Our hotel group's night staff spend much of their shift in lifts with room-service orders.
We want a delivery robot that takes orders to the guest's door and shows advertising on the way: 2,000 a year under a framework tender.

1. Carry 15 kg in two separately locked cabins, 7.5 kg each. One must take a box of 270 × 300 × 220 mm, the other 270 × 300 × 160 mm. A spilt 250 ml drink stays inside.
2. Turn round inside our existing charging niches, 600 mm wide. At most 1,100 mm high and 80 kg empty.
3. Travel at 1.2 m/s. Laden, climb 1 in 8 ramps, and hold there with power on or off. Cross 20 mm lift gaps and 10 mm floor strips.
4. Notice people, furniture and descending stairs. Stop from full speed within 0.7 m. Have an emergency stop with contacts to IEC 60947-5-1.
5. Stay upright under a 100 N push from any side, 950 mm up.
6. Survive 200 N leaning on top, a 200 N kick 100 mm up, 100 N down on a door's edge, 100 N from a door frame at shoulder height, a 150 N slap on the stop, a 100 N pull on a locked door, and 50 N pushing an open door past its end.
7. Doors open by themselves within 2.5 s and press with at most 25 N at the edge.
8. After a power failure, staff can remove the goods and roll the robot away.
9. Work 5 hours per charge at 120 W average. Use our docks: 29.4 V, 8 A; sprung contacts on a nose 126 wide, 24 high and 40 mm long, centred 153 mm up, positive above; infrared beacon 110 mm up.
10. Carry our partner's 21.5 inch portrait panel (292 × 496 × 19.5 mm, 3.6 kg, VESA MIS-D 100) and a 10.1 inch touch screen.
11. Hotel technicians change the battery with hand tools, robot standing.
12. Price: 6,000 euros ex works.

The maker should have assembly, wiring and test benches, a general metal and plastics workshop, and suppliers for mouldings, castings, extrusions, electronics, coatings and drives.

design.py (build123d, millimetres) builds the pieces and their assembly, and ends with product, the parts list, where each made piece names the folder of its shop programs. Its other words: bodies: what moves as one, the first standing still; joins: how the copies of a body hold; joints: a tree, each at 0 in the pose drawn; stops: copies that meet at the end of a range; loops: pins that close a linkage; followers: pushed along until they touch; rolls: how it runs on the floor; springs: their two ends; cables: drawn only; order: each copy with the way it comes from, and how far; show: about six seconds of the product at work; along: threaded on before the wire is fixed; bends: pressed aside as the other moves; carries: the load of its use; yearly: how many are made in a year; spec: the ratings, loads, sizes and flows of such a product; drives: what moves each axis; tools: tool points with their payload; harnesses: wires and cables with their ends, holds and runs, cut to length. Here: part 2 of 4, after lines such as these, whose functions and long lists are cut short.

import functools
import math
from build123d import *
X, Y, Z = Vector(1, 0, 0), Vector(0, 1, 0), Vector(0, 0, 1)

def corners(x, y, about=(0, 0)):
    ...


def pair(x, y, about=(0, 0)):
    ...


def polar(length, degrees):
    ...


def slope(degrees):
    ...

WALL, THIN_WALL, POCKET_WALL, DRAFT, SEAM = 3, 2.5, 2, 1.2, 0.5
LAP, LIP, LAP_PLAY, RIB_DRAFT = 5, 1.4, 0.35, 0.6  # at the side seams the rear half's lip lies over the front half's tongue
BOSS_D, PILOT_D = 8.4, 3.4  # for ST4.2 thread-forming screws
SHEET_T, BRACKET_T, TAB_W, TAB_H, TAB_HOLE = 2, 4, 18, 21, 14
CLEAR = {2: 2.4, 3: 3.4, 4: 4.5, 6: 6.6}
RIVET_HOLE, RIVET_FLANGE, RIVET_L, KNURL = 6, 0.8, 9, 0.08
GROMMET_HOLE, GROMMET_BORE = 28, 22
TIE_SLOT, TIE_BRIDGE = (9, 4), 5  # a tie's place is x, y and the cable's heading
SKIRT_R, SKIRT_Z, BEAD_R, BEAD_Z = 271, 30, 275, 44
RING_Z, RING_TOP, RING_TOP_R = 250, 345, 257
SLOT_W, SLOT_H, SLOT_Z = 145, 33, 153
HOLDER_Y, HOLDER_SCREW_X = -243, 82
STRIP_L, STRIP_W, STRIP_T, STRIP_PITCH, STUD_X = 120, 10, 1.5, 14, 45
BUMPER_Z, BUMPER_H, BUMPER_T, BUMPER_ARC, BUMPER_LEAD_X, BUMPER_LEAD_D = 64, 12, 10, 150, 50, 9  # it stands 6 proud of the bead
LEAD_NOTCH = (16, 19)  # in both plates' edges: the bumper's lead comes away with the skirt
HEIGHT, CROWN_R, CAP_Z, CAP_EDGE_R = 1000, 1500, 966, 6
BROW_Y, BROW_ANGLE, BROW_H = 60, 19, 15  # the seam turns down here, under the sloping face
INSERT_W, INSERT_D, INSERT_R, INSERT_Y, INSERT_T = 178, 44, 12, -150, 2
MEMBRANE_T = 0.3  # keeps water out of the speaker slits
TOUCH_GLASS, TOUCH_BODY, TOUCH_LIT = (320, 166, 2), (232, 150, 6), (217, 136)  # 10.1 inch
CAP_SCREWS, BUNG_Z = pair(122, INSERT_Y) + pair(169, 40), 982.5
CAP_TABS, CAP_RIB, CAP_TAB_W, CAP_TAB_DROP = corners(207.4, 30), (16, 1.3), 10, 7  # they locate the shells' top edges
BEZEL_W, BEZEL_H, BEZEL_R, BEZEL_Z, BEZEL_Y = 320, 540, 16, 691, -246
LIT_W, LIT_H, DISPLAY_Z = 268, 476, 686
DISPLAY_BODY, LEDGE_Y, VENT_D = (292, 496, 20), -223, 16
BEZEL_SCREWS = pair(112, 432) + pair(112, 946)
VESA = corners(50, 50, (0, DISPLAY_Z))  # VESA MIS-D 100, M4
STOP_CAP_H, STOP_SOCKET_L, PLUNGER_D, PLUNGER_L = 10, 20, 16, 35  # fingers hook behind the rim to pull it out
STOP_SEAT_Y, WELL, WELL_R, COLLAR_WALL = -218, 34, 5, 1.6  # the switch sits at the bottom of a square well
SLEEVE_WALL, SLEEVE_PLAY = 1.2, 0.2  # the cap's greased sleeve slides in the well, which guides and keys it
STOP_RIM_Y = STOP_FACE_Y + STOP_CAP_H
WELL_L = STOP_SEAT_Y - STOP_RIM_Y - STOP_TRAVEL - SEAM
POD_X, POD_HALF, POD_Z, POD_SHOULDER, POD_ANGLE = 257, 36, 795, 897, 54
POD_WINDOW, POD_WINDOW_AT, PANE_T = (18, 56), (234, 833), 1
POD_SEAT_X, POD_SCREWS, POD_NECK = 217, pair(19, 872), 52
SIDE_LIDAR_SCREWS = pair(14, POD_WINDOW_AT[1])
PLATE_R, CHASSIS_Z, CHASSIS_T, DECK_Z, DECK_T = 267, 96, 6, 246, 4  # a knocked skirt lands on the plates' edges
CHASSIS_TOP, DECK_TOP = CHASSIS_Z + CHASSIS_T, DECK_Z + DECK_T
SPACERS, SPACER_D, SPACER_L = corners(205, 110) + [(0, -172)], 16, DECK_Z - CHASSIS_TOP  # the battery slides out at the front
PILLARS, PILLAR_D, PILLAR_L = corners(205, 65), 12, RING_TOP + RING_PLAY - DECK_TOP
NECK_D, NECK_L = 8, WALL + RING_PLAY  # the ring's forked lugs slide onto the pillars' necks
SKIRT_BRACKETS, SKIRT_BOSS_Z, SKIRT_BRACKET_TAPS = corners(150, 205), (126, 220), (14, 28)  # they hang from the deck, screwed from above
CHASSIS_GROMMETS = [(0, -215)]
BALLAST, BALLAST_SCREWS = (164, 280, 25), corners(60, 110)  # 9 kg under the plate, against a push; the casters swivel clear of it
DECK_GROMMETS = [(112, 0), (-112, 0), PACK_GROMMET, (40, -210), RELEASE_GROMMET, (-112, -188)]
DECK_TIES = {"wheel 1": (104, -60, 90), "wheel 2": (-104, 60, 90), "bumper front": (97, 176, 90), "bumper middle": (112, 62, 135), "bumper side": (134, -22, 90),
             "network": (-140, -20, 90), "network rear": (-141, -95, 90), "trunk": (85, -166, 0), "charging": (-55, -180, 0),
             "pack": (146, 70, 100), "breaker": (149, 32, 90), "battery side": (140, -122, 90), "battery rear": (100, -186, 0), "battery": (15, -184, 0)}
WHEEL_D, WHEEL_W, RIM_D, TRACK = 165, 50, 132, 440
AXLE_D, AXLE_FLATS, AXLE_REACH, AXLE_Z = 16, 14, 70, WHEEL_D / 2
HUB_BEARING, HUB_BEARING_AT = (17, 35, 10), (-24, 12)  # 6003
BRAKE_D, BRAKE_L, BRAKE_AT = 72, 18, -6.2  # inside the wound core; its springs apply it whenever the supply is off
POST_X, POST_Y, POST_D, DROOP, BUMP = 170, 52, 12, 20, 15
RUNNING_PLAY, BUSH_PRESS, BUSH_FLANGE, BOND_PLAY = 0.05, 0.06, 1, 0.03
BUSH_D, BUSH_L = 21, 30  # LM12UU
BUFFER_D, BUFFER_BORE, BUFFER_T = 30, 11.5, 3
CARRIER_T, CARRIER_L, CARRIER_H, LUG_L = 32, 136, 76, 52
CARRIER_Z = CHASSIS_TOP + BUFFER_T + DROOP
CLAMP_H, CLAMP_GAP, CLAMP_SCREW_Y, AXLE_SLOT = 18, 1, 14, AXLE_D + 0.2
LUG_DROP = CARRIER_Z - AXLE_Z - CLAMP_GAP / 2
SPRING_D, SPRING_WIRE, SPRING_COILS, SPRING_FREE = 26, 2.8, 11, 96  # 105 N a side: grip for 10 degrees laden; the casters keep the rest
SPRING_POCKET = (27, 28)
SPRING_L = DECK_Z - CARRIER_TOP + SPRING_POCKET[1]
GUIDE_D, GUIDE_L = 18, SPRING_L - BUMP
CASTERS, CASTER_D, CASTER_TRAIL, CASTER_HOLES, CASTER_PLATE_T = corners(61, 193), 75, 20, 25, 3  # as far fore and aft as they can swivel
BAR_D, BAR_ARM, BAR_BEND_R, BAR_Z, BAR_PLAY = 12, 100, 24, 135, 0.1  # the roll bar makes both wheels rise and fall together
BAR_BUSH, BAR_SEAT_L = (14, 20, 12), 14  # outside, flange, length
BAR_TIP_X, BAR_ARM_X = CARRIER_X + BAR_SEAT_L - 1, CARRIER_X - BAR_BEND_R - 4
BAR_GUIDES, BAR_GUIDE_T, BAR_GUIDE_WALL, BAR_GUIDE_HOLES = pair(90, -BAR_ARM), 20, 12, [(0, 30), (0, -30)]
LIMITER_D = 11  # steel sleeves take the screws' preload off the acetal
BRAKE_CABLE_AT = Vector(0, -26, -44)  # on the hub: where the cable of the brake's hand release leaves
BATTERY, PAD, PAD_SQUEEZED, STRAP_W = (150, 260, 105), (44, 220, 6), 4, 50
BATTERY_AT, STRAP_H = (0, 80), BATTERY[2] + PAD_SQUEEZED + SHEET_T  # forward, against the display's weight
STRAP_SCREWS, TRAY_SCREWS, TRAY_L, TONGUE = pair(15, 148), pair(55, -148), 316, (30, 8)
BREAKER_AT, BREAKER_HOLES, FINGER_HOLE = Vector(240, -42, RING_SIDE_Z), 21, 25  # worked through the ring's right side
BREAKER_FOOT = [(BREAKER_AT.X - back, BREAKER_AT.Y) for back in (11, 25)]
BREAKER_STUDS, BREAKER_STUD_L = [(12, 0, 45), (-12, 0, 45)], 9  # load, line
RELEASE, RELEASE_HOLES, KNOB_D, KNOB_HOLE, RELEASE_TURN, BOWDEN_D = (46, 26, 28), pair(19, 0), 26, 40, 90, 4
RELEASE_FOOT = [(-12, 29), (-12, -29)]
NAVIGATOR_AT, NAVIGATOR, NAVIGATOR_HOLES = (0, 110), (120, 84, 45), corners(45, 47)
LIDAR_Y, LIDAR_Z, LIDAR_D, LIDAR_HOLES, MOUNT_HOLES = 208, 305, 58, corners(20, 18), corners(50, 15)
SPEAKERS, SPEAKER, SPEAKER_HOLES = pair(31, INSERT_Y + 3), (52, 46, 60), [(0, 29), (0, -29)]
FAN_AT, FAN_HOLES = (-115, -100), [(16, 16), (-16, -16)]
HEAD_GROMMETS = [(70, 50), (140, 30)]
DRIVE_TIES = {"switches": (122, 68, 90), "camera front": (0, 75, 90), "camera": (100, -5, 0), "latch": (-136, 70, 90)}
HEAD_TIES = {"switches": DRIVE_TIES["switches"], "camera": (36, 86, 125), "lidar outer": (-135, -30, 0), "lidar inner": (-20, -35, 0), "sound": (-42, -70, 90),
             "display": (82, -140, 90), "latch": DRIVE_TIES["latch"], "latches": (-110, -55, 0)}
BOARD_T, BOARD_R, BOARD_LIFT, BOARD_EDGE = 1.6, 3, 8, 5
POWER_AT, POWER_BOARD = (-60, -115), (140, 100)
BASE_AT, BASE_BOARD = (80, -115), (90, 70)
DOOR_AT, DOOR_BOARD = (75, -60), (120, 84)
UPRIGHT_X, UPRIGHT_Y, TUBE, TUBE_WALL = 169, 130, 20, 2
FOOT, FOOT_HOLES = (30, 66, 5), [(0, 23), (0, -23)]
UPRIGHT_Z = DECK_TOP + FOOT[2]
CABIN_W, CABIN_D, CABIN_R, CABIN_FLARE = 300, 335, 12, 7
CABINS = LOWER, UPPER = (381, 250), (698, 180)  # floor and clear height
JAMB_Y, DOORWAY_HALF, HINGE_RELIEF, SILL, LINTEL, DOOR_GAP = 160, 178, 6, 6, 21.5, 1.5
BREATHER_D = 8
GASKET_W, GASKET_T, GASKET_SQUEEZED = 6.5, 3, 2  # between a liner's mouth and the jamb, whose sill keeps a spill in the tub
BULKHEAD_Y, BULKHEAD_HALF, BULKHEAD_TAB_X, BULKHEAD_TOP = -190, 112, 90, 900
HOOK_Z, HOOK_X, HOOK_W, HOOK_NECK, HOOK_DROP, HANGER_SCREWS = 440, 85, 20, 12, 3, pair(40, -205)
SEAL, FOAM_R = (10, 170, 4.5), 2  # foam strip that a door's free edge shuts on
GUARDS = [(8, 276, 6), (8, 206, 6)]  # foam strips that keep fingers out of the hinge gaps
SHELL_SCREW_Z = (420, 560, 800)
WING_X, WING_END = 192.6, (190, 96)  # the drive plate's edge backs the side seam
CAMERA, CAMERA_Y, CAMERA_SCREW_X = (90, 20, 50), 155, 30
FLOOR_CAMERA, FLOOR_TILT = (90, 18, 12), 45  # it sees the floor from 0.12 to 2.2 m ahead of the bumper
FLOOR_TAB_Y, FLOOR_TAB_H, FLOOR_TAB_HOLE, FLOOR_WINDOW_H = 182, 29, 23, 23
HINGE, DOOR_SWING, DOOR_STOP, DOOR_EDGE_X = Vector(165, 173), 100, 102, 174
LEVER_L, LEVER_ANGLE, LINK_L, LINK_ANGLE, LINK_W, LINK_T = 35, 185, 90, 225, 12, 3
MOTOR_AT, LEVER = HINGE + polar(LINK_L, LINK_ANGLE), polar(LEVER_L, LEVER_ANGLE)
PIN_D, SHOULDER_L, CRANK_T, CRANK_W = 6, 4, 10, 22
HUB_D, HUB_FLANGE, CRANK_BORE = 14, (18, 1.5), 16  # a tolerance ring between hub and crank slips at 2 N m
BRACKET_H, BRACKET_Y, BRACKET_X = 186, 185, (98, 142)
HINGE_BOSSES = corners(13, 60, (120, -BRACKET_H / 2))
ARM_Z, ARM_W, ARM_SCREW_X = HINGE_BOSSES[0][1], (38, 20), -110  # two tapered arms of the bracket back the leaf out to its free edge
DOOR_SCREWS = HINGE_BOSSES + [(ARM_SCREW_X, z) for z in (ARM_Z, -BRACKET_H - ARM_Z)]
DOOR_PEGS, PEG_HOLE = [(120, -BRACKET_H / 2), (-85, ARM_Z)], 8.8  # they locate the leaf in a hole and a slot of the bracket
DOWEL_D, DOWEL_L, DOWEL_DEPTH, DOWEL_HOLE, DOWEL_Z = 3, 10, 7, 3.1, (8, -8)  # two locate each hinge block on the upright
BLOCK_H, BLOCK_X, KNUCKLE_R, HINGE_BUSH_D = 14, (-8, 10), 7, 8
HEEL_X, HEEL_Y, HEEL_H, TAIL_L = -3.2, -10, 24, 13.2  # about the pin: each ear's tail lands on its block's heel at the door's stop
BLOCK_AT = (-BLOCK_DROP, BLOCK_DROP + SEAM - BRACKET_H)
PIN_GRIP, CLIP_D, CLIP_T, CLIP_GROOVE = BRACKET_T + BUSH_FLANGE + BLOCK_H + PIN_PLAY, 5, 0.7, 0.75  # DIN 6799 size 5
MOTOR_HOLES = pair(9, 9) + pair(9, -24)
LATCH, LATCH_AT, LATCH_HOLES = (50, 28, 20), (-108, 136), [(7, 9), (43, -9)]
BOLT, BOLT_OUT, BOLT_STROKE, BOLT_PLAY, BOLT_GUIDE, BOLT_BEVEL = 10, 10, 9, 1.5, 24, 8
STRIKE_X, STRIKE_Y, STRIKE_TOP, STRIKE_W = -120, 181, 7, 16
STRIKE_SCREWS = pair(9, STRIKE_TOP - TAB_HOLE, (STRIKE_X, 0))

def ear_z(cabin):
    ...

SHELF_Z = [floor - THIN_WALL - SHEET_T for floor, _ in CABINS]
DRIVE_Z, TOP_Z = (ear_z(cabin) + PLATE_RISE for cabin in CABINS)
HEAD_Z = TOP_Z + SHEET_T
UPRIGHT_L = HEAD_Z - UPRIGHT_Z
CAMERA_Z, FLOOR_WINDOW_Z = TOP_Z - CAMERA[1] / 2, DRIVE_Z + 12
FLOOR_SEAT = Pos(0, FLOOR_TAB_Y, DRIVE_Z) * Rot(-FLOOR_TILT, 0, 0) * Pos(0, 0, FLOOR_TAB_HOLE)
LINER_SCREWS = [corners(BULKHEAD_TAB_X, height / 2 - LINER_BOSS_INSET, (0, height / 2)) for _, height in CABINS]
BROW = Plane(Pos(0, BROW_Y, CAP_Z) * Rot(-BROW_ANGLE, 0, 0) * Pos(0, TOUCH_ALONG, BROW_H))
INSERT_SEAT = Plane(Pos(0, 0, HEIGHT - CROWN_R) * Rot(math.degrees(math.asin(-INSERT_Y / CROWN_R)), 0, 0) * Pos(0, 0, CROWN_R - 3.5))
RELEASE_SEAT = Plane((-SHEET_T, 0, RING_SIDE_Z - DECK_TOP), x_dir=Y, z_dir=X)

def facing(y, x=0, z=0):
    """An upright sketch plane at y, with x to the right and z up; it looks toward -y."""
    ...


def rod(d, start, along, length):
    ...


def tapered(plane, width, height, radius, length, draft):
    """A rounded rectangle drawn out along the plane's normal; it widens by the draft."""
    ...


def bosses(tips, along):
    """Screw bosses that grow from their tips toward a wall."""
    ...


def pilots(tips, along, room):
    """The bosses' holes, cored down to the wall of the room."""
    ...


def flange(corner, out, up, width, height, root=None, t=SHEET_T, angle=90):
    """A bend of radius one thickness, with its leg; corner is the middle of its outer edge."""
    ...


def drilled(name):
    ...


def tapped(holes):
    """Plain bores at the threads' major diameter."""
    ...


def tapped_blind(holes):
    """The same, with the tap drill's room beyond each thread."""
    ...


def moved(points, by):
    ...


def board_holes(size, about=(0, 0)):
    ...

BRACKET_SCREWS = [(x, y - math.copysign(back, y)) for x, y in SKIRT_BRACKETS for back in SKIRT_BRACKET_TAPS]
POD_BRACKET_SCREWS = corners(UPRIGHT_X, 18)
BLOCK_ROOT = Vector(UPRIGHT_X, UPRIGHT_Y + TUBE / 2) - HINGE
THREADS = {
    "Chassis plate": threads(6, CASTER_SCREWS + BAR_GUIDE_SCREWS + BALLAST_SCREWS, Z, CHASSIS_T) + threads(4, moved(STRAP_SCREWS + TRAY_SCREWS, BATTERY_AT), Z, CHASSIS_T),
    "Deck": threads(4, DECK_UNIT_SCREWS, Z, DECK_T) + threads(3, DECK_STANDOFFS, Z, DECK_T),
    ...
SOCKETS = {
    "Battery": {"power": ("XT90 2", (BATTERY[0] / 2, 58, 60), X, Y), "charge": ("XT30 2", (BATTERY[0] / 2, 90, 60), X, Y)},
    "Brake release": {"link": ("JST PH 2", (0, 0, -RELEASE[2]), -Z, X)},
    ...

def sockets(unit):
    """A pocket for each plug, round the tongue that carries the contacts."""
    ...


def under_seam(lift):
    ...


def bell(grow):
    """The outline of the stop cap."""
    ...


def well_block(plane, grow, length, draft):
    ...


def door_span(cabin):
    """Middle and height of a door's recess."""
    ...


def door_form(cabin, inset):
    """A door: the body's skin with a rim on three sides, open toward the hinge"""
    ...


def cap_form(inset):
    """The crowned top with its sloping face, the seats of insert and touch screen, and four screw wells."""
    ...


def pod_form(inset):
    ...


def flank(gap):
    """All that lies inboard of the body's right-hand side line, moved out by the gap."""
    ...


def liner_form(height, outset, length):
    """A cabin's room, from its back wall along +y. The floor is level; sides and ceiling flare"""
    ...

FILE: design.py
def door(cabin):
    middle, height = door_span(cabin)
    tips = [(x, BRACKET_Y, ear_z(cabin) + z) for x, z in DOOR_SCREWS] + [(x, STRIKE_Y, ear_z(cabin) + z) for x, z in STRIKE_SCREWS]
    tips += [(x, BRACKET_Y - BRACKET_T, ear_z(cabin) + z) for x, z in DOOR_PEGS]
    (right, _, high), (left, _, low) = tips[0], tips[3]
    ribs = [tapered(facing(BRACKET_Y + 2, z=z), 4 * DOORWAY_HALF, 1.4, 0.2, -70, 0.6) for z in (high, low)]  # they brace the hinge bosses
    ribs += [tapered(facing(BRACKET_Y + 3, x, (high + low) / 2), 1.4, high - low, 0.2, -60, 0.6) for x in (right, left)]
    room = door_form(cabin, WALL)
    with BuildPart() as leaf:
        add(door_form(cabin, 0))
        add(room - (bosses(tips, Y) + ribs), mode=Mode.SUBTRACT)
        split(bisect_by=Plane((DOOR_EDGE_X, HINGE.Y, 0), z_dir=(-1, -slope(DRAFT), 0)))
        ears = (ear_z(cabin) - BRACKET_T / 2, ear_z(cabin) + BRACKET_T / 2 - BRACKET_H)
        notches = [tapered(facing(JAMB_Y, DOOR_EDGE_X, z), 8, BRACKET_T + 2, 1, -40, RIB_DRAFT) for z in ears]  # for the bracket's tails
        add(notches + pilots(tips, Y, room), mode=Mode.SUBTRACT)
        with BuildSketch(Plane.XY.offset(middle)):  # the rims are cut back where they swing past the jamb
            Polygon((HINGE.X + 2, JAMB_Y + 1), (DOOR_EDGE_X + 1, JAMB_Y + 1), (DOOR_EDGE_X + 1, HINGE.Y - 3), align=None)
        extrude(amount=height, both=True, mode=Mode.SUBTRACT)
    return leaf.part


def make_lower_door():
    return door(LOWER)


def make_upper_door():
    return door(UPPER)


LINER_Y, LINER_L = JAMB_Y - CABIN_D, CABIN_D - WALL - GASKET_SQUEEZED


def liner(cabin):
    with BuildPart() as tub:
        add(liner_form(cabin[1], THIN_WALL, LINER_L))
        add([liner_form(cabin[1], 0, CABIN_D), rod(BREATHER_D, (0, 0, cabin[1] / 2), -Y, THIN_WALL)], mode=Mode.SUBTRACT)
        length = LINER_Y - BULKHEAD_Y - THIN_WALL
        with Locations(*[Plane((x, BULKHEAD_Y - LINER_Y, z), z_dir=Y) for x, z in LINER_SCREWS[CABINS.index(cabin)]]):
            Cone(BOSS_D / 2, BOSS_D / 2 + length * slope(1.5), length, align=(Align.CENTER, Align.CENTER, Align.MIN))
            Cone(PILOT_D / 2, PILOT_D / 2 - length * slope(DRAFT), length, align=(Align.CENTER, Align.CENTER, Align.MIN), mode=Mode.SUBTRACT)
    return tub.part


def make_lower_liner():
    return liner(LOWER)


def make_upper_liner():
    return liner(UPPER)


def gasket(cabin):
    with BuildPart() as frame:
        with BuildSketch():
            RectangleRounded(CABIN_W + 2 * GASKET_W, cabin[1] + 2 * GASKET_W, CABIN_R + GASKET_W)
            RectangleRounded(CABIN_W, cabin[1], CABIN_R, mode=Mode.SUBTRACT)
        extrude(amount=GASKET_T)
    return frame.part


def make_lower_gasket():
    return gasket(LOWER)


def make_upper_gasket():
    return gasket(UPPER)


def under_cap():
    """All that lies below the cap's seam, less a shaft round each screw well."""
    return under_seam(0) - [rod(24, (x, y, HEAD_Z - 1), Z, HEIGHT) for x, y in CAP_SCREWS]


def make_top_cap():
    tips = [Plane((x, y, CAP_Z - CAP_TAB_DROP)) for x, y in CAP_TABS]  # four ribs end below the seam in tapered tabs
    ribs = [tapered(tip, *CAP_RIB, 0.2, 40, RIB_DRAFT) for tip in tips]
    tabs = [Solid.make_cone(CAP_TAB_W / 2 - 1.5, CAP_TAB_W / 2, CAP_TAB_DROP + 1, tip.offset(-SEAM)) for tip in tips]
    with BuildPart() as cap:
        add(cap_form(0))
        add(cap_form(WALL) - ribs, mode=Mode.SUBTRACT)
        add(under_cap() - tabs, mode=Mode.SUBTRACT)
        add([rod(5.5, (x, y, HEAD_Z), Z, WALL) for x, y in CAP_SCREWS], mode=Mode.SUBTRACT)
        outlets = [tapered(INSERT_SEAT.offset(-WALL - 1), 46, 26, 8, 6, 8).translate((x, 0, 0)) for x, _ in SPEAKERS]
        add(outlets + [rod(BREATHER_D, (0, INSERT_Y, CAP_Z), Z, HEIGHT - CAP_Z)], mode=Mode.SUBTRACT)
        add(tapered(BROW.offset(-7), TOUCH_BODY[0] + 1, TOUCH_BODY[1] + 1, 2, 6, BROW_ANGLE + 3), mode=Mode.SUBTRACT)
    return cap.part


def make_top_insert():
    with BuildPart() as insert:
        with BuildSketch():
            RectangleRounded(INSERT_W, INSERT_D, INSERT_R)
            with GridLocations(7, 1, 16, 1):  # speaker slits
                SlotOverall(22, 2.5, rotation=90, mode=Mode.SUBTRACT)
        extrude(amount=INSERT_T)
    return insert.part


def make_speaker_membrane():
    with BuildPart() as membrane:
        with BuildSketch():
            RectangleRounded(INSERT_W, INSERT_D, INSERT_R)
        extrude(amount=MEMBRANE_T)
    return membrane.part


def bezel_form(inset):
    with BuildPart() as form:
        with BuildSketch(facing(LEDGE_Y, z=BEZEL_Z)):
            RectangleRounded(BEZEL_W - 2 * inset, BEZEL_H - 2 * inset, BEZEL_R - inset)
        extrude(amount=LEDGE_Y - BEZEL_Y - inset, taper=DRAFT)
        fillet(form.edges().group_by(Axis.Y)[0], 4 - inset)
    return form.part


def make_display_bezel():
    tips, room = [(x, LEDGE_Y, z) for x, z in BEZEL_SCREWS], bezel_form(WALL)
    with BuildPart() as bezel:
        add(bezel_form(0))
        add(room - bosses(tips, -Y), mode=Mode.SUBTRACT)
        add(pilots(tips, -Y, room), mode=Mode.SUBTRACT)
        with BuildSketch(facing(LEDGE_Y, z=DISPLAY_Z)):
            RectangleRounded(LIT_W + 2, LIT_H + 2, 1.5)
        extrude(amount=30, mode=Mode.SUBTRACT)
    return bezel.part


def pod_window_block(side):
    return tapered(facing(side * (POD_HALF - 5), *POD_WINDOW_AT), *POD_WINDOW, 3, -side * 60, DRAFT)


def make_pod():
    tips, room = [(POD_SEAT_X, y, z) for y, z in POD_SCREWS], pod_form(THIN_WALL)
    crest = lambda y, up: Plane((POD_SEAT_X + 11, y, POD_SCREWS[0][1] + up), x_dir=Y, z_dir=X)  # the lidar's lead passes under the ribs
    ribs = [tapered(crest(0, 0), 4 * POD_HALF, 1.3, 0.2, 40, 0.6)] + [tapered(crest(y, 40).offset(1), 1.3, 80, 0.2, 40, 0.6) for y, _ in POD_SCREWS]
    with BuildPart() as pod:
        add(pod_form(0))
        add(room - (bosses(tips, X) + ribs), mode=Mode.SUBTRACT)
        add([flank(SEAM), pod_window_block(1), pod_window_block(-1), *pilots(tips, X, room)], mode=Mode.SUBTRACT)
    return pod.part


def make_pod_window():
    with BuildPart() as pane:
        with BuildSketch():
            RectangleRounded(POD_WINDOW[0] + 10, POD_WINDOW[1] + 9, 2)
        extrude(amount=PANE_T)
    return pane.part


def stop_cap_form(inset):
    with BuildPart() as form:
        extrude(bell(-inset), amount=STOP_CAP_H - inset, taper=2)
        fillet(form.edges().group_by(Axis.Z)[-1], 4 - inset)
    return form.part


def make_stop_cap():
    """A mushroom head on a square sleeve; the plunger is bonded into the socket, up against the ribs"""
    under, tip = STOP_CAP_H - THIN_WALL, Plane.XY.offset(-WELL_L)
    crest = STOP_RIM_Y - STOP_SEAT_Y + PLUNGER_L
    socket_l = under - crest + STOP_SOCKET_L
    bore, taper = PLUNGER_D / 2 + RUNNING_PLAY + STOP_SOCKET_L * slope(RIB_DRAFT), socket_l * slope(RIB_DRAFT)
    sleeve = well_block(tip, -SLEEVE_PLAY, WELL_L + under, RIB_DRAFT)
    with BuildPart() as cap:
        add([tapered(Plane.XY.offset(crest).rotated((0, 0, turn)), 140, 1.3, 0.2, under - crest + 1, RIB_DRAFT) for turn in (30, 90, 150)])
        add(sleeve + stop_cap_form(THIN_WALL / 2), mode=Mode.INTERSECT)
        add(stop_cap_form(0) - stop_cap_form(THIN_WALL))
        add(sleeve - well_block(tip, -SLEEVE_PLAY - SLEEVE_WALL, WELL_L + under, -RIB_DRAFT))
        with Locations((0, 0, under - socket_l / 2)):
            socket = Cone(bore + SLEEVE_WALL, bore + SLEEVE_WALL + taper, socket_l, mode=Mode.PRIVATE) - Cone(bore, bore - taper, socket_l, mode=Mode.PRIVATE)
        add(socket)
    return cap.part


STUDS = corners(STUD_X, STRIP_PITCH / 2)


def make_contact_holder():
    """The dark recess in the skirt, with the charging strips on its back wall."""
    back = facing(HOLDER_Y, z=SLOT_Z)
    with BuildPart() as holder:
        add(tapered(back, SLOT_W, SLOT_H, 5, 30, -0.8))
        add(tapered(back, SLOT_W - 2 * THIN_WALL, SLOT_H - 2 * THIN_WALL, THIN_WALL, 30, 0.8), mode=Mode.SUBTRACT)
        add(rod(2 * SKIRT_R, (0, 0, 0), Z, RING_Z), mode=Mode.INTERSECT)
        with BuildSketch(back):
            RectangleRounded(2 * HOLDER_SCREW_X + 14, SLOT_H + 4, 5)
            with Locations(*pair(HOLDER_SCREW_X, 0)):
                Circle(2.5, mode=Mode.SUBTRACT)
            with Locations(*STUDS):
                Circle(1.8, mode=Mode.SUBTRACT)
        extrude(amount=-THIN_WALL)
    return holder.part


def make_charging_strip():
    with BuildPart() as strip:
        with BuildSketch():
            RectangleRounded(STRIP_L, STRIP_W, 2)
            with Locations(*pair(STUD_X, 0)):
                Circle(1.5, mode=Mode.SUBTRACT)
        extrude(amount=STRIP_T)
    return strip.part


def foam_pad(length, width, thickness):
    with BuildPart() as pad:
        with BuildSketch():
            RectangleRounded(length, width, FOAM_R)
        extrude(amount=thickness)
    return pad.part


def make_door_seal():
    return foam_pad(*SEAL)


def make_lower_guard():
    return foam_pad(*GUARDS[0])


def make_upper_guard():
    return foam_pad(*GUARDS[1])


# ---------------------------------------------------------------- chassis and running gear

ON_BASE = (Align.CENTER, Align.CENTER, Align.MIN)
HANGING = (Align.CENTER, Align.CENTER, Align.MAX)
POSTS, GUIDES = corners(POST_X, POST_Y), pair(POST_X, 0)


def tie_slots(ties):
    """Two slots at each place, with a bridge between them for a cable tie."""
    with BuildSketch() as slots:
        with Locations(*[Pos(x, y) * Rot(0, 0, heading) for x, y, heading in ties.values()]):
            with GridLocations(1, TIE_BRIDGE + TIE_SLOT[1], 1, 2):
                SlotOverall(*TIE_SLOT)
    return slots.sketch


def make_chassis_plate():
    with BuildPart() as plate:
        with BuildSketch():
            Circle(PLATE_R)
            with Locations(*pair(TRACK / 2, 0)):  # wheels
                RectangleRounded(WHEEL_W + 8, WHEEL_D + 10, 14, mode=Mode.SUBTRACT)
            with Locations(*pair(POST_X - 20, 0)):  # axle clamps, motor leads and brake cables
                RectangleRounded(112, LUG_L + 14, 6, mode=Mode.SUBTRACT)
            with Locations(*POSTS, *SPACERS):
                Circle(CLEAR[6] / 2, mode=Mode.SUBTRACT)
            with Locations((BUMPER_LEAD_X, PLATE_R)):
                RectangleRounded(LEAD_NOTCH[0], 2 * LEAD_NOTCH[1], 6, mode=Mode.SUBTRACT)
            with Locations(*CHASSIS_GROMMETS):
                Circle(GROMMET_HOLE / 2, mode=Mode.SUBTRACT)
            with Locations((0, -PLATE_R)):  # the dock receiver's nut
                RectangleRounded(24, 18, 4, mode=Mode.SUBTRACT)
        extrude(amount=CHASSIS_T)
        add(tapped(THREADS["Chassis plate"]), mode=Mode.SUBTRACT)
    return plate.part


def make_ballast():
    """A slab under the chassis plate, with room for the tips of the tray's screws."""
    with BuildPart() as ballast:
        with BuildSketch():
            RectangleRounded(*BALLAST[:2], 6)
            with Locations(*BALLAST_SCREWS, *moved(TRAY_SCREWS, BATTERY_AT)):
                Circle(CLEAR[6] / 2, mode=Mode.SUBTRACT)
        extrude(amount=BALLAST[2])
    return ballast.part


def make_deck():
    with BuildPart() as deck:
        with BuildSketch():
            Circle(PLATE_R)
            for points, d in ((POSTS + SPACERS + GUIDES, CLEAR[6]), (PILLARS + BRACKET_SCREWS, 5), (DECK_GROMMETS, GROMMET_HOLE)):
                with Locations(*points):
                    Circle(d / 2, mode=Mode.SUBTRACT)
            with Locations((BUMPER_LEAD_X, PLATE_R)):
                RectangleRounded(LEAD_NOTCH[0], 2 * LEAD_NOTCH[1], 6, mode=Mode.SUBTRACT)
        extrude(amount=DECK_T)
        extrude(tie_slots(DECK_TIES), amount=DECK_T, mode=Mode.SUBTRACT)
        add(tapped(THREADS["Deck"]) + drilled("Deck"), mode=Mode.SUBTRACT)
    return deck.part


def tapped_bar(d, length, holes):
    with BuildPart() as bar:
        Cylinder(d / 2, length, align=ON_BASE)
        chamfer(bar.edges().filter_by(GeomType.CIRCLE), 0.5)
        add(tapped_blind(holes), mode=Mode.SUBTRACT)
    return bar.part


def make_deck_spacer():
    return tapped_bar(SPACER_D, SPACER_L, THREADS["Deck spacer"])


def make_guide_post():
    return tapped_bar(POST_D, SPACER_L, THREADS["Guide post"])


def make_spring_guide():
    """It hangs from the deck inside the spring; its end is the last stop of the bump travel."""
    return tapped_bar(GUIDE_D, GUIDE_L, THREADS["Spring guide"])


def make_ring_pillar():
    with BuildPart() as pillar:
        Cylinder(PILLAR_D / 2, PILLAR_L - NECK_L, align=ON_BASE)
        Cylinder(NECK_D / 2, PILLAR_L, align=ON_BASE)
        chamfer(pillar.edges().sort_by(Axis.Z)[0], 0.5)
        add(tapped_blind(THREADS["Ring pillar"]), mode=Mode.SUBTRACT)
    return pillar.part


BAR_SEAT = Vector(-CARRIER_T / 2, 0, BAR_Z - CARRIER_Z)


def make_wheel_carrier():
    with BuildPart() as carrier:
        Box(CARRIER_T, CARRIER_L, CARRIER_H, align=ON_BASE)
        Box(CARRIER_T, LUG_L, LUG_DROP, align=HANGING)
        with Locations((0, 0, AXLE_Z - CARRIER_Z)):  # the axle's flat bears on the floor of this slot
            Box(CARRIER_T, AXLE_SLOT, AXLE_FLATS, mode=Mode.SUBTRACT)
        with Locations((0, POST_Y), (0, -POST_Y)):
            Hole(BUSH_D / 2)
        add(rod(SPRING_POCKET[0], (0, 0, CARRIER_H), -Z, SPRING_POCKET[1]), mode=Mode.SUBTRACT)
        below, _, above = carrier.edges().filter_by(GeomType.CIRCLE).group_by(Axis.Z)
        chamfer(below + above, 0.5)
        add([rod(BAR_BUSH[0], BAR_SEAT, X, BAR_SEAT_L), *tapped_blind(THREADS["Wheel carrier"])], mode=Mode.SUBTRACT)
        chamfer(carrier.edges().filter_by(GeomType.CIRCLE).sort_by(lambda edge: edge.arc_center.X)[0], 0.5)
    return carrier.part


def make_axle_clamp():
    with BuildPart() as clamp:
        Box(CARRIER_T, LUG_L, CLAMP_H, align=HANGING)
        with Locations((0, 0, CLAMP_GAP / 2)):
            Box(CARRIER_T, AXLE_SLOT, AXLE_FLATS, mode=Mode.SUBTRACT)
        with Locations((0, CLAMP_SCREW_Y), (0, -CLAMP_SCREW_Y)):
            Hole(CLEAR[6] / 2)
    return clamp.part


def make_roll_bar():
    """Its ends turn in the carriers, and its middle slides in the two guides."""
    with BuildPart() as bar:
        with BuildLine() as path:
            FilletPolyline((BAR_TIP_X, 0), (BAR_ARM_X, 0), (BAR_ARM_X, -BAR_ARM), (-BAR_ARM_X, -BAR_ARM), (-BAR_ARM_X, 0), (-BAR_TIP_X, 0), radius=BAR_BEND_R)
        with BuildSketch(Plane.YZ.offset(BAR_TIP_X)):
            Circle(BAR_D / 2)
        sweep(path=path.line)
        ends = bar.faces().filter_by(GeomType.PLANE)
        chamfer([end.edge() for end in ends], 0.5)
    return bar.part


def bar_guide_outline():
    """Seen along the bar: a foot, and a jaw that opens forward."""
    height, half, foot = BAR_Z - CHASSIS_TOP, BAR_D / 2 + BAR_GUIDE_WALL, BAR_GUIDE_HOLES[0][1] + LIMITER_D
    with BuildSketch() as outline:
        Rectangle(2 * foot, BAR_GUIDE_WALL, align=(Align.CENTER, Align.MIN))
        Rectangle(2 * half, height + half, align=(Align.CENTER, Align.MIN))
        fillet([v for v in outline.vertices() if abs(v.X) == half], 5.5)
        SlotCenterPoint((half, height), (-1, height), BAR_D + 2 * BAR_PLAY, mode=Mode.SUBTRACT)
    return outline.sketch


def make_bar_guide():
    with BuildPart() as guide:
        extrude(Plane.YZ * bar_guide_outline(), amount=BAR_GUIDE_T / 2, both=True)
        add([rod(LIMITER_D, at, Z, BAR_GUIDE_WALL) for at in BAR_GUIDE_HOLES], mode=Mode.SUBTRACT)
    return guide.part


def ring(outside, bore, length):
    with BuildPart() as part:
        Cylinder(outside / 2, length, align=ON_BASE)
        Hole(bore / 2)
    return part.part


def make_suspension_spring():
    return ring(SPRING_D, SPRING_D - 2 * SPRING_WIRE, SPRING_L)


def make_buffer():
    return ring(BUFFER_D, BUFFER_BORE, BUFFER_T)


BATTERY_END = BATTERY[1] / 2 + SEAM


def make_battery_tray():
    """Open to the front; its tall rear wall has a slot for the strap's tongue."""
    side, rear = BATTERY[0] / 2 + 2 * SHEET_T, BATTERY_END + SHEET_T
    with BuildPart() as tray:
        with BuildSketch():
            RectangleRounded(2 * (side - 3 * SHEET_T), 2 * (rear - 3 * SHEET_T), 4)
            RectangleRounded(STRAP_W, TRAY_L / 2, 6, align=(Align.CENTER, Align.MIN))
            with Locations(*[(x, 0) for x, _ in TRAY_SCREWS]):
                RectangleRounded(TAB_W, TRAY_L / 2, 6, align=(Align.CENTER, Align.MAX))
            with Locations(*STRAP_SCREWS, *TRAY_SCREWS):
                Circle(2.5, mode=Mode.SUBTRACT)
        extrude(amount=SHEET_T)
        add([flange(out * side, out, Z, BATTERY[1] - 20, TAB_H) for out in (X, -X)])
        add(flange(Y * -rear, -Y, Z, STRAP_W + 20, STRAP_H + 10))
        with Locations((0, -rear, SHEET_T + STRAP_H)):
            Box(TONGUE[0] + 1, 2 * SHEET_T, SHEET_T + 1, align=HANGING, mode=Mode.SUBTRACT)
    return tray.part


def hat(inside, height, overall, width, plane):
    """A top-hat section, standing on its two feet."""
    t, half = SHEET_T, inside / 2
    with BuildPart() as bent:
        with BuildSketch(plane) as section:
            Polygon((0, height - t), (half, height - t), (half, 0), (overall / 2, 0), (overall / 2, t), (half + t, t), (half + t, height), (0, height), align=None)
            for point, radius in (((half, height - t), t), ((half, 0), 2 * t), ((half + t, t), t), ((half + t, height), 2 * t)):
                fillet(section.vertices().sort_by_distance(point)[0], radius)
            mirror(about=Plane.YZ)
        extrude(amount=width / 2, both=True)
    return bent.part


def make_battery_strap():
    """It hooks into the tray at the rear, and is screwed down in front of the pack."""
    with BuildPart() as strap:
        add(flange((0, BATTERY_END + SHEET_T, STRAP_H), Y, -Z, STRAP_W, STRAP_H / 2, root=2 * BATTERY_END))
        add(flange((0, BATTERY_END, 0), -Y, Z, STRAP_W, STRAP_H / 2, root=TRAY_L / 2 - BATTERY_END))
        with BuildSketch(Plane.XY.offset(STRAP_H)):
            RectangleRounded(TONGUE[0], BATTERY_END + TONGUE[1], 4, align=(Align.CENTER, Align.MAX))
        extrude(amount=-SHEET_T)
        add([rod(5.5, at, Z, SHEET_T) for at in STRAP_SCREWS], mode=Mode.SUBTRACT)
    return strap.part


def make_battery_pad():
    return foam_pad(*PAD)


def make_lidar_mount():
    with BuildPart() as mount:
        add(hat(68, LIDAR_Z - DECK_TOP, 116, 50, Plane.XZ))
        with Locations(*MOUNT_HOLES):
            Hole(2.75)
        with Locations(*LIDAR_HOLES):
            Hole(CLEAR[3] / 2)
    return mount.part


BREAKER = Plane(BREAKER_AT, x_dir=Z, z_dir=-X)


def make_breaker_bracket():
    heel = Vector(BREAKER_AT.X + SHEET_T, BREAKER_AT.Y, DECK_TOP)
    with BuildPart() as bracket:
        add(flange(heel, X, Z, 30, BREAKER_AT.Z - DECK_TOP + 28, root=34))
        with BuildSketch(BREAKER):
            RectangleRounded(22, 14, 1)
            with Locations(*pair(BREAKER_HOLES, 0)):
                Circle(CLEAR[3] / 2)
        extrude(amount=-SHEET_T, mode=Mode.SUBTRACT)
        add([rod(5, (x, y, DECK_TOP), Z, SHEET_T) for x, y in BREAKER_FOOT], mode=Mode.SUBTRACT)
    return bracket.part


def make_release_bracket():
    """A panel on two feet; the cables pass between them."""
    back, half = RELEASE_FOOT[0]
    low, high = 3 * SHEET_T, RELEASE_SEAT.origin.Z + KNOB_D / 2 + 6
    with BuildPart() as bracket:
        with BuildSketch(Plane.YZ):
            with Locations((0, (low + high) / 2)):
                Rectangle(2 * half + TAB_W - 4, high - low)
        extrude(amount=-SHEET_T)
        fillet(bracket.edges().filter_by(Axis.X).group_by(Axis.Z)[-1], 6)
        add([flange((0, y, 0), X, Z, TAB_W - 4, 4 * SHEET_T, root=7 - back) for _, y in RELEASE_FOOT])
        with BuildSketch(RELEASE_SEAT):
            Circle(KNOB_D / 2 + SEAM)
            with Locations(*RELEASE_HOLES):
                Circle(CLEAR[3] / 2)
        extrude(amount=SHEET_T, mode=Mode.SUBTRACT)
        add([rod(5, at, Z, SHEET_T) for at in RELEASE_FOOT], mode=Mode.SUBTRACT)
    return bracket.part


def make_skirt_bracket():
    with BuildPart() as bracket:
        add(flange((0, 0, 0), Y, -Z, 24, DECK_Z - SKIRT_BOSS_Z[0] + 10, root=36, t=BRACKET_T))
        add([rod(5, (0, 0, z - DECK_Z), -Y, BRACKET_T) for z in SKIRT_BOSS_Z] + tapped(THREADS["Skirt bracket"]), mode=Mode.SUBTRACT)
    return bracket.part


# ---------------------------------------------------------------- upper frame

BLOCK_Z = [ear_z(cabin) + z for cabin in CABINS for z in BLOCK_AT]
UPRIGHT_HOLES = [z - UPRIGHT_Z for z in (*SHELL_SCREW_Z, *BLOCK_Z)]
UPRIGHT_DOWELS = [(0, TUBE / 2, z + up - UPRIGHT_Z) for z in BLOCK_Z for up in DOWEL_Z]
UPRIGHT_HOLE_D, ACCESS_D = 5, 9  # a screw's head passes one wall and bears on the other
TAB_Y = UPRIGHT_Y - TUBE / 2 - RIVET_FLANGE

def make_upright():
    with BuildPart() as tube:
        with BuildSketch():
            RectangleRounded(TUBE, TUBE, TUBE_WALL + 1)
            RectangleRounded(TUBE - 2 * TUBE_WALL, TUBE - 2 * TUBE_WALL, 1, mode=Mode.SUBTRACT)
        extrude(amount=UPRIGHT_L)
        for d, depth in ((UPRIGHT_HOLE_D, TUBE), (ACCESS_D, TUBE_WALL)):
            add([rod(d, (0, -TUBE / 2, z), Y, depth) for z in UPRIGHT_HOLES], mode=Mode.SUBTRACT)
        add(drilled("Upright") + [rod(DOWEL_HOLE, at, -Y, TUBE_WALL) for at in UPRIGHT_DOWELS], mode=Mode.SUBTRACT)
    return tube.part


def make_upright_foot():
    with BuildPart() as foot:
        with BuildSketch():
            RectangleRounded(*FOOT[:2], 4)
            with Locations((0, 0), *FOOT_HOLES):  # the middle hole drains the tube
                Circle(CLEAR[6] / 2, mode=Mode.SUBTRACT)
        extrude(amount=FOOT[2])
    return foot.part


def storey(tabs):
    """A plate between the four uprights, with a tab bent up or down against each."""
    heel = 0 if tabs.Z > 0 else SHEET_T
    front, rear = CAMERA_Y - 3 * SHEET_T, BULKHEAD_Y + 3 * SHEET_T
    with BuildPart() as plate:
        with BuildSketch():
            with Locations((0, (front + rear) / 2)):
                RectangleRounded(2 * (UPRIGHT_X - TUBE / 2 - 3), front - rear, 12)
            Rectangle(2 * UPRIGHT_X + TAB_W, 2 * (TAB_Y - 3 * SHEET_T))
        extrude(amount=SHEET_T)
        for x, y in corners(UPRIGHT_X, TAB_Y):
            out = Y * (y / TAB_Y)
            add(flange((x, y, heel), out, tabs, TAB_W, TAB_H))
            add(rod(5, Vector(x, y, heel) + tabs * TAB_HOLE, -out, SHEET_T), mode=Mode.SUBTRACT)
    return plate.part


def cable_bays():
    """Cut-outs at both sides of a plate, where cables pass from storey to storey."""
    with BuildSketch() as bays:
        with Locations(*pair(UPRIGHT_X + 8, 0)):
            RectangleRounded(42, 170, 8)
    return bays.sketch


def make_shelf():
    with BuildPart() as shelf:
        add(storey(Z))
        add([flange((x, y, SHEET_T), -Y, -Z, 30, TAB_H) for x, y in pair(BULKHEAD_TAB_X, BULKHEAD_Y)])
        extrude(cable_bays(), amount=SHEET_T, mode=Mode.SUBTRACT)
        add(drilled("Shelf"), mode=Mode.SUBTRACT)
    return shelf.part


def motor_plate():
    """A storey that carries a door motor, its two switches and the latch."""
    with BuildPart() as plate:
        add(storey(-Z))
        with BuildSketch():
            with Locations(MOTOR_AT):
                Circle(5)
                with Locations(*MOTOR_HOLES):
                    Circle(CLEAR[3] / 2)
            with Locations(*moved(LATCH_HOLES, LATCH_AT)):
                Circle(CLEAR[3] / 2)
        extrude(amount=SHEET_T, mode=Mode.SUBTRACT)
    return plate.part


def make_drive_plate():
    with BuildPart() as plate:
        add(motor_plate())
        with BuildSketch():  # wings
            x, y = WING_END
            Polygon((WING_X, 0), (x, y), (-x, y), (-WING_X, 0), (-x, -y), (x, -y), align=None)
            Rectangle(CABIN_W, 2 * y, mode=Mode.SUBTRACT)
        extrude(amount=SHEET_T)
        with BuildSketch():  # cable windows
            with Locations(*pair(UPRIGHT_X, 0)):
                RectangleRounded(26, 160, 8)
        extrude(amount=SHEET_T, mode=Mode.SUBTRACT)
        root = FLOOR_TAB_Y - CAMERA_Y + 4 * SHEET_T
        add([flange(at, Y, Z, TAB_W, FLOOR_TAB_H, root, angle=90 - FLOOR_TILT) for at in pair(CAMERA_SCREW_X, FLOOR_TAB_Y)])
        add([Pos(0, 0, -DRIVE_Z) * FLOOR_SEAT * rod(CLEAR[3], at, -Y, 2 * SHEET_T) for at in pair(CAMERA_SCREW_X, 1)], mode=Mode.SUBTRACT)
        extrude(tie_slots(DRIVE_TIES), amount=SHEET_T, mode=Mode.SUBTRACT)
        split(bisect_by=facing(-UPRIGHT_Y), keep=Keep.BOTTOM)
        add(tapped(THREADS["Drive plate"]), mode=Mode.SUBTRACT)
    return plate.part


def make_top_plate():
    with BuildPart() as plate:
        add(motor_plate())
        for x, y in pair(CAMERA_SCREW_X, CAMERA_Y):
            add(flange((x, y, SHEET_T), Y, -Z, TAB_W, CAMERA[1]))
            add(rod(CLEAR[3], (x, y, CAMERA_Z - TOP_Z), -Y, SHEET_T), mode=Mode.SUBTRACT)
        with BuildSketch():
            with Locations(FAN_AT):
                Circle(17)
            with Locations(*HEAD_GROMMETS):
                Circle(GROMMET_HOLE / 2)
            with Locations(*pair(UPRIGHT_X + 4, -56)):  # cable bays
                RectangleRounded(50, 44, 8)
        extrude(amount=SHEET_T, mode=Mode.SUBTRACT)
        extrude(tie_slots(HEAD_TIES), amount=SHEET_T, mode=Mode.SUBTRACT)
        add(tapped(THREADS["Top plate"]) + drilled("Top plate"), mode=Mode.SUBTRACT)
    return plate.part


BULKHEAD_SCREWS = [p for z in SHELF_Z for p in pair(BULKHEAD_TAB_X, z + SHEET_T - TAB_HOLE)]
BULKHEAD_LINER_SCREWS = [(x, floor + z) for (floor, _), points in zip(CABINS, LINER_SCREWS) for x, z in points]


def make_bulkhead():
    """A channel that braces the frame, presses the liners onto their gaskets and carries the display."""
    low, high = SHELF_Z[0] + SHEET_T - TAB_H, BULKHEAD_TOP - 3 * SHEET_T
    middle = (low + high) / 2
    with BuildPart() as plate:
        with BuildSketch(facing(BULKHEAD_Y)):
            with Locations((0, middle)):
                Rectangle(2 * (BULKHEAD_HALF - 3 * SHEET_T), high - low)
            with Locations((0, low)):  # room for the stop switch's plug
                RectangleRounded(80, 90, 10, mode=Mode.SUBTRACT)
            with Locations((0, 580), (0, 780)):  # vents
                RectangleRounded(110, 140, 15, mode=Mode.SUBTRACT)
            for width, lift in ((HOOK_NECK, 0), (HOOK_W, HOOK_DROP)):  # T-slots for the display carrier's hooks
                with Locations(*pair(HOOK_X, HOOK_Z + SHEET_T / 2 + lift)):
                    Rectangle(width + 1, HOOK_DROP, mode=Mode.SUBTRACT)
            with Locations(*BULKHEAD_SCREWS, *BULKHEAD_LINER_SCREWS):
                Circle(2.75, mode=Mode.SUBTRACT)
        extrude(amount=SHEET_T)
        add(flange((0, BULKHEAD_Y, BULKHEAD_TOP), Z, -Y, 120, TAB_H + 2))
        for side in (X, -X):  # folded edges
            add(flange(side * BULKHEAD_HALF + (0, BULKHEAD_Y, middle), side, -Y, high - low, TAB_H))
        add(drilled("Bulkhead"), mode=Mode.SUBTRACT)
    return plate.part


CARRIER_Y = LEDGE_Y + WALL


def make_display_carrier():
    """An H-shaped plate behind the display: two notched hooks drop into the bulkhead, and its top flange is screwed down."""
    (arm_x, low), (_, high) = BEZEL_SCREWS[0], BEZEL_SCREWS[2]
    top, bottom = BULKHEAD_TOP + SHEET_T, HOOK_Z
    with BuildPart() as plate:
        with BuildSketch(facing(CARRIER_Y)):
            with Locations(*pair(arm_x, (low + high) / 2)):
                RectangleRounded(26, high - low + 15, 5)
            with Locations((0, (top + bottom) / 2)):
                Rectangle(2 * arm_x, top - bottom - 6 * SHEET_T)
            with Locations((0, DISPLAY_Z - 125), (0, DISPLAY_Z + 125)):
                RectangleRounded(160, 110, 15, mode=Mode.SUBTRACT)
            with Locations((0, DISPLAY_Z)):
                Circle(30, mode=Mode.SUBTRACT)
            with Locations(*BEZEL_SCREWS, *VESA):
                Circle(2.75, mode=Mode.SUBTRACT)
        extrude(amount=-SHEET_T)
        add(flange((0, CARRIER_Y, top), Z, Y, 120, TAB_H + 2))
        add([flange((x, y, bottom), -Z, Y, HOOK_W, BULKHEAD_Y - CARRIER_Y + 6) for x, y in pair(HOOK_X, CARRIER_Y)])
        with Locations(*[(x, y, bottom) for x, y in pair(HOOK_X, BULKHEAD_Y - SHEET_T / 2)]):
            with Locations(*pair(HOOK_W / 2, 0)):
                Box(HOOK_W - HOOK_NECK, SHEET_T + 0.8, SHEET_T, align=ON_BASE, mode=Mode.SUBTRACT)
        add([rod(5, (x, y, top), -Z, SHEET_T) for x, y in HANGER_SCREWS], mode=Mode.SUBTRACT)
    return plate.part


def make_pod_bracket():
    top = HEAD_Z + SHEET_T
    with BuildPart() as bracket:
        add(flange((POD_SEAT_X, 0, top), X, -Z, POD_NECK, top - POD_Z - 18, root=POD_SEAT_X - UPRIGHT_X + 9))
        add([rod(5, (x, y, top), -Z, SHEET_T) for x, y in POD_BRACKET_SCREWS if x > 0], mode=Mode.SUBTRACT)
        for points, d in ((POD_SCREWS, 5), (SIDE_LIDAR_SCREWS, CLEAR[3])):
            add([rod(d, (POD_SEAT_X, y, z), -X, SHEET_T) for y, z in points], mode=Mode.SUBTRACT)
    return bracket.part


# ---------------------------------------------------------------- door drive

def stop_tail():
    """An ear's tail, as it lies against the block's heel."""
    with BuildSketch() as tail:
        Polygon((HEEL_X, 0), (HEEL_X, -TAIL_L), (2, -TAIL_L), (6, 0), align=None)
        fillet(tail.vertices().group_by(Axis.Y)[0], 0.6)
    return tail.sketch


def make_hinge_bracket():
    """A channel on the door's back, with two arms. Both ears reach the hinge pin and end in a stop tail; the top one also takes the link."""
    left, right = BRACKET_X
    middle, back, bend = (left + right) / 2, JAMB_Y + WALL, BRACKET_Y - 2.5 * BRACKET_T
    with BuildPart() as bracket:
        add(flange((middle, BRACKET_Y, 0), Y, -Z, right - left, BRACKET_H / 2, t=BRACKET_T))
        with BuildSketch():
            with Locations((middle, (back + bend) / 2)):
                Rectangle(right - left, bend - back)
            Polygon((right, back), (HINGE.X, HINGE.Y - KNUCKLE_R), (HINGE.X, bend), (right, bend), align=None)
            with Locations(Pos(HINGE) * Rot(0, 0, DOOR_STOP)):
                add(stop_tail())
                Circle(KNUCKLE_R)
                Circle(PIN_D / 2, mode=Mode.SUBTRACT)
        extrude(amount=-BRACKET_T)
        with BuildSketch(facing(BRACKET_Y, z=ARM_Z)) as arm:
            (root, tip), end = ARM_W, ARM_SCREW_X - 10
            Polygon((left, -root / 2), (left, root / 2), (end, tip / 2), (end, -tip / 2), align=None)
            fillet(arm.vertices().group_by(Axis.X)[0], 8)
            with Locations((ARM_SCREW_X, 0)):
                SlotOverall(7, 5, mode=Mode.SUBTRACT)
        extrude(amount=BRACKET_T)
        mirror(about=Plane.XY.offset(-BRACKET_H / 2))
        with BuildSketch(facing(BRACKET_Y)):
            with Locations(*HINGE_BOSSES):
                Circle(2.5)
            with Locations(DOOR_PEGS[0]):
                Circle(PEG_HOLE / 2)
            with Locations(DOOR_PEGS[1]):
                SlotOverall(PEG_HOLE + 3, PEG_HOLE)
        extrude(amount=BRACKET_T, mode=Mode.SUBTRACT)
        add(tapped(THREADS["Hinge bracket"]), mode=Mode.SUBTRACT)
    return bracket.part


def block_outline():
    (left, right), root, floor = BLOCK_X, BLOCK_ROOT.Y, -TAIL_L - 2.5
    shoulder = polar(KNUCKLE_R, 168)
    with BuildSketch() as outline:
        with BuildLine():
            Polyline(shoulder, (left, -4), (left, root), (right, root), (right, floor), (HEEL_X, floor), (HEEL_X, -KNUCKLE_R), (0, -KNUCKLE_R))
            ThreePointArc((0, -KNUCKLE_R), (KNUCKLE_R, 0), shoulder)
        make_face()
        fillet([v for v in outline.vertices() if v.X == HEEL_X], 3.1)
        Circle(HINGE_BUSH_D / 2, mode=Mode.SUBTRACT)
    return outline.sketch


def make_hinge_block():
    with BuildPart() as block:
        extrude(block_outline(), amount=HEEL_H / 2, both=True)
        with Locations(*[(0, 0, side * HEEL_H / 2) for side in (1, -1)]):  # the knuckle is thinner than the heel
            Box(4 * KNUCKLE_R, -2 * HEEL_Y, HEEL_H - BLOCK_H, mode=Mode.SUBTRACT)
        add(tapped_blind(THREADS["Hinge block"]) + [rod(DOWEL_D, BLOCK_ROOT + Z * z, Y, DOWEL_L) for z in DOWEL_Z], mode=Mode.SUBTRACT)
    return block.part


PIN_HEAD = (10, 1.5)
PIN_L = PIN_GRIP + 3


def make_hinge_pin():
    with BuildPart() as pin:
        Cylinder(PIN_HEAD[0] / 2, PIN_HEAD[1], align=ON_BASE)
        Cylinder((PIN_D - RUNNING_PLAY) / 2, PIN_L, align=HANGING)
        chamfer(pin.edges().sort_by(Axis.Z)[0], 0.5)
        with Locations((0, 0, -PIN_GRIP - CLIP_GROOVE)):
            add(ring(2 * PIN_D, CLIP_D, CLIP_GROOVE), mode=Mode.SUBTRACT)
    return pin.part


def make_door_crank():
    with BuildPart() as crank:
        with BuildSketch():
            SlotCenterPoint((LEVER_L / 2, 0), (LEVER_L, 0), CRANK_W)
            Circle(CRANK_BORE / 2, mode=Mode.SUBTRACT)
        extrude(amount=CRANK_T)
        chamfer(crank.edges().filter_by(GeomType.CIRCLE).group_by(SortBy.RADIUS)[0], 0.3)
        access = rod(CLEAR[4], (0, 0, CRANK_T / 2), Y, CRANK_W)  # to the hub's set screw
        add([access, *tapped(THREADS["Door crank"])], mode=Mode.SUBTRACT)
    return crank.part


def make_clutch_hub():
    with BuildPart() as hub:
        Cylinder(HUB_D / 2, CRANK_T, align=ON_BASE)
        chamfer(hub.edges().sort_by(Axis.Z)[-1], 0.5)
        Cylinder(HUB_FLANGE[0] / 2, HUB_FLANGE[1], align=HANGING)
        Hole(PIN_D / 2)
        add(tapped(THREADS["Clutch hub"]), mode=Mode.SUBTRACT)
    return hub.part


def make_strike():
    tip, root = LATCH_AT[1] - BOLT / 2 - BOLT_PLAY - 8, STRIKE_Y - 3 * SHEET_T
    with BuildPart() as strike:
        add(flange((STRIKE_X, STRIKE_Y, STRIKE_TOP), Y, -Z, 2 * STRIKE_W, TAB_H, root=12))
        with BuildSketch(Plane.XY.offset(STRIKE_TOP)) as tongue:
            with Locations((STRIKE_X, (tip + root) / 2)):
                Rectangle(STRIKE_W, root - tip)
            fillet(tongue.vertices().group_by(Axis.Y)[0], 5)
            with Locations(LATCH_AT):
                RectangleRounded(2 * BOLT_OUT + 2 * BOLT_PLAY, BOLT + 2 * BOLT_PLAY, 1, mode=Mode.SUBTRACT)
        extrude(amount=-SHEET_T)
        add([rod(5, (x, STRIKE_Y, z), -Y, SHEET_T) for x, z in STRIKE_SCREWS], mode=Mode.SUBTRACT)
    return strike.part


def make_door_link():
    with BuildPart() as link:
        with BuildSketch():
            SlotCenterPoint((LINK_L / 2, 0), (LINK_L, 0), LINK_W)
            with Locations((0, 0), (LINK_L, 0)):
                Circle(PIN_D / 2, mode=Mode.SUBTRACT)
        extrude(amount=LINK_T)
    return link.part


# ---------------------------------------------------------------- boards

def bare_board(size):
    with BuildPart() as board:
        with BuildSketch():
            RectangleRounded(*size, BOARD_R)
            with Locations(*board_holes(size)):
                Circle(1.6, mode=Mode.SUBTRACT)
        extrude(amount=BOARD_T)
    return board.part


def make_power_board():
    return bare_board(POWER_BOARD)


def make_base_board():
    return bare_board(BASE_BOARD)


def make_door_board():
    return bare_board(DOOR_BOARD)


# ---------------------------------------------------------------- bought units

def make_hub_stator():
    with BuildPart() as stator:
        shoulder = POST_X + CARRIER_T / 2 - TRACK / 2
        with BuildSketch(Plane.XY.offset(-AXLE_REACH)):
            Circle(AXLE_D / 2)
            Rectangle(AXLE_D, AXLE_FLATS, mode=Mode.INTERSECT)
        extrude(amount=AXLE_REACH + shoulder)
        add(rod(112, (0, 0, -12), Z, 22))  # wound core and encoder
        add(rod(BRAKE_D + 1, (0, 0, BRAKE_AT), Z, BRAKE_L), mode=Mode.SUBTRACT)
        add(rod(HUB_BEARING[0], (0, 0, shoulder), Z, HUB_BEARING_AT[1] + HUB_BEARING[2] - shoulder))
        with BuildSketch(Plane.XY.offset(shoulder + 2)):  # the case of the brake's hand release, with its cable socket
            SlotCenterPoint((0, BRAKE_CABLE_AT.Y / 2 + 3), (0, 0), HUB_BEARING[0] + 7)
        extrude(amount=5)
        add(rod(BOWDEN_D + 3, BRAKE_CABLE_AT, Z, shoulder + 2 - BRAKE_CABLE_AT.Z))
    return stator.part


def make_hub_brake():
    return ring(BRAKE_D, HUB_BEARING[1] + 1, BRAKE_L)


def make_hub_rotor():
    with BuildPart() as rotor:
        Cylinder(RIM_D / 2, WHEEL_W)
        add([rod(113.5, (0, 0, -14), Z, 26), rod(HUB_BEARING[1], (0, 0, -WHEEL_W / 2), Z, WHEEL_W - 2)], mode=Mode.SUBTRACT)
    return rotor.part


def make_hub_bearing():
    return ring(HUB_BEARING[1], HUB_BEARING[0], HUB_BEARING[2])


def make_tyre():
    with BuildPart() as tyre:
        Cylinder(WHEEL_D / 2, WHEEL_W)
        fillet(tyre.edges().filter_by(GeomType.CIRCLE), 11)
        Hole(RIM_D / 2)
        with Locations((0, 0, -8), (0, 0, 5)):  # tread
            add(ring(WHEEL_D + 2, WHEEL_D - 5, 3), mode=Mode.SUBTRACT)
    return tyre.part


CROWN_Z = CHASSIS_Z - CASTER_PLATE_T


def make_caster_plate():
    with BuildPart() as plate:
        with BuildSketch(Plane.XY.offset(CROWN_Z)):
            RectangleRounded(2 * CASTER_HOLES + 16, 2 * CASTER_HOLES + 16, 6)
            with Locations(*corners(CASTER_HOLES, CASTER_HOLES)):
                Circle(3.5, mode=Mode.SUBTRACT)
        extrude(amount=CASTER_PLATE_T)
        add([rod(20, (0, 0, CROWN_Z), -Z, 6), rod(34, (0, 0, CROWN_Z - 6), -Z, 4)])  # king pin and ball race
    return plate.part


def make_caster_fork():
    axle = (-CASTER_TRAIL, CASTER_D / 2)
    with BuildPart() as fork:
        add(rod(46, (0, 0, CROWN_Z), -Z, 15))
        with BuildSketch(Plane.YZ):
            Polygon((-20, CROWN_Z - 14), (axle[0] - 11, axle[1]), (axle[0] + 10, axle[1] - 4), (20, CROWN_Z - 14), align=None)
            with Locations(axle):
                Circle(12)
        extrude(amount=4, both=True)
        with Locations(Plane((0, *axle), z_dir=X)):
            Cylinder(5, 34)
            with Locations((0, 0, 17), (0, 0, -17)):
                Cylinder(8, 2)
        add([rod(20.1, (0, 0, CROWN_Z), -Z, 6), rod(34.1, (0, 0, CROWN_Z - 5.95), -Z, 4.1)], mode=Mode.SUBTRACT)
    return fork.part


def make_caster_wheel():
    with BuildPart() as wheel:
        add(rod(CASTER_D, (0, 0, 4.2), Z, 14))
        fillet(wheel.edges().filter_by(GeomType.CIRCLE), 3)
        Hole(5.05)
        add(rod(18, (0, 0, 15.8), Z, 4), mode=Mode.SUBTRACT)
    return wheel.part


def make_carrier_bush():
    with BuildPart() as bush:
        Cylinder((BUSH_D - BOND_PLAY) / 2, BUSH_L, align=HANGING)
        chamfer(bush.edges().filter_by(GeomType.CIRCLE), 0.5)
        Hole((POST_D + RUNNING_PLAY) / 2)
    return bush.part


def flanged_bush(bore, outside, flange_d, length):
    with BuildPart() as bush:
        Cylinder(flange_d / 2, BUSH_FLANGE, align=ON_BASE)
        Cylinder((outside + BUSH_PRESS) / 2, length, align=HANGING)
        chamfer(bush.edges().sort_by(Axis.Z)[0], 0.4)
        Hole(bore / 2)
    return bush.part


def make_battery():
    with BuildPart() as pack:
        Box(*BATTERY, align=ON_BASE)
        fillet(pack.edges(), 4)
        add(sockets("Battery"), mode=Mode.SUBTRACT)
    return pack.part


def make_breaker():
    with BuildPart() as breaker:
        Box(51, 19, 42, align=ON_BASE)
        Box(20, 12, 10, align=HANGING)  # rocker
        with Locations(*BREAKER_STUDS):
            Cylinder(5, 3, align=HANGING)
            Cylinder(2.5, BREAKER_STUD_L, align=ON_BASE)
        add(tapped(THREADS["Breaker"]), mode=Mode.SUBTRACT)
    return breaker.part


DRUM_D, DRUM_L, DRUM_Z, SPINDLE_D = 18, 8, -17, 10


def cable_release(unit):
    """A quarter turn of its drum draws two Bowden cables; a detent holds it at both ends."""
    with BuildPart() as case:
        with BuildSketch():
            RectangleRounded(*RELEASE[:2], 5)
        extrude(amount=-RELEASE[2])
        Cylinder((SPINDLE_D + RUNNING_PLAY) / 2, -DRUM_Z, align=HANGING, mode=Mode.SUBTRACT)
        with Locations((0, 0, DRUM_Z)):
            Cylinder(DRUM_D / 2 + 0.1, DRUM_L + 0.2, mode=Mode.SUBTRACT)
        add(tapped(THREADS[unit]) + (sockets(unit) if unit in SOCKETS else []), mode=Mode.SUBTRACT)
    return case.part


def make_release_knob():
    with BuildPart() as knob:
        add(rod(KNOB_D, (0, 0, 1), Z, 3))
        with BuildSketch(Plane.XY.offset(4)):  # wing
            SlotOverall(KNOB_D - 2, 6, rotation=90)
        extrude(amount=12)
        add(rod(SPINDLE_D, (0, 0, 1), -Z, 1 - DRUM_Z))
        with Locations((0, 0, DRUM_Z)):
            Cylinder(DRUM_D / 2, DRUM_L)
    return knob.part


def cased_unit(size, holes, unit=None):
    """A case on a base plate with mounting holes."""
    with BuildPart() as case:
        with BuildSketch():
            RectangleRounded(size[0], 2 * holes[0][1] + 10, 3)
            with Locations(*holes):
                Circle(2.4, mode=Mode.SUBTRACT)
        extrude(amount=WALL)
        with BuildSketch(Plane.XY.offset(WALL)):
            RectangleRounded(*size[:2], 4)
        extrude(amount=size[2] - WALL)
        if unit:
            add(sockets(unit), mode=Mode.SUBTRACT)
    return case.part


def make_navigation_computer():
    with BuildPart() as computer:
        add(cased_unit(NAVIGATOR, NAVIGATOR_HOLES, "Navigation computer"))
        with Locations((36, 0, NAVIGATOR[2]), (-36, 0, NAVIGATOR[2])):  # cooling fins
            with GridLocations(7, 1, 6, 1):
                Box(4, NAVIGATOR[1], 7, align=HANGING, mode=Mode.SUBTRACT)
    return computer.part


def make_speaker():
    with BuildPart() as speaker:
        add(cased_unit(SPEAKER, SPEAKER_HOLES))
        with Locations((0, 0, SPEAKER[2])):
            Cone(7, 19, 6, align=HANGING, mode=Mode.SUBTRACT)
    return speaker.part


FAN_T = 10


def make_fan():
    with BuildPart() as fan:
        with BuildSketch():
            RectangleRounded(40, 40, 4)
            Circle(19, mode=Mode.SUBTRACT)
            Circle(10)
            with PolarLocations(14, 7):
                Rectangle(11, 2, rotation=12)
            with Locations(*corners(*FAN_HOLES[0])):
                Circle(1.7, mode=Mode.SUBTRACT)
        extrude(amount=FAN_T)
    return fan.part
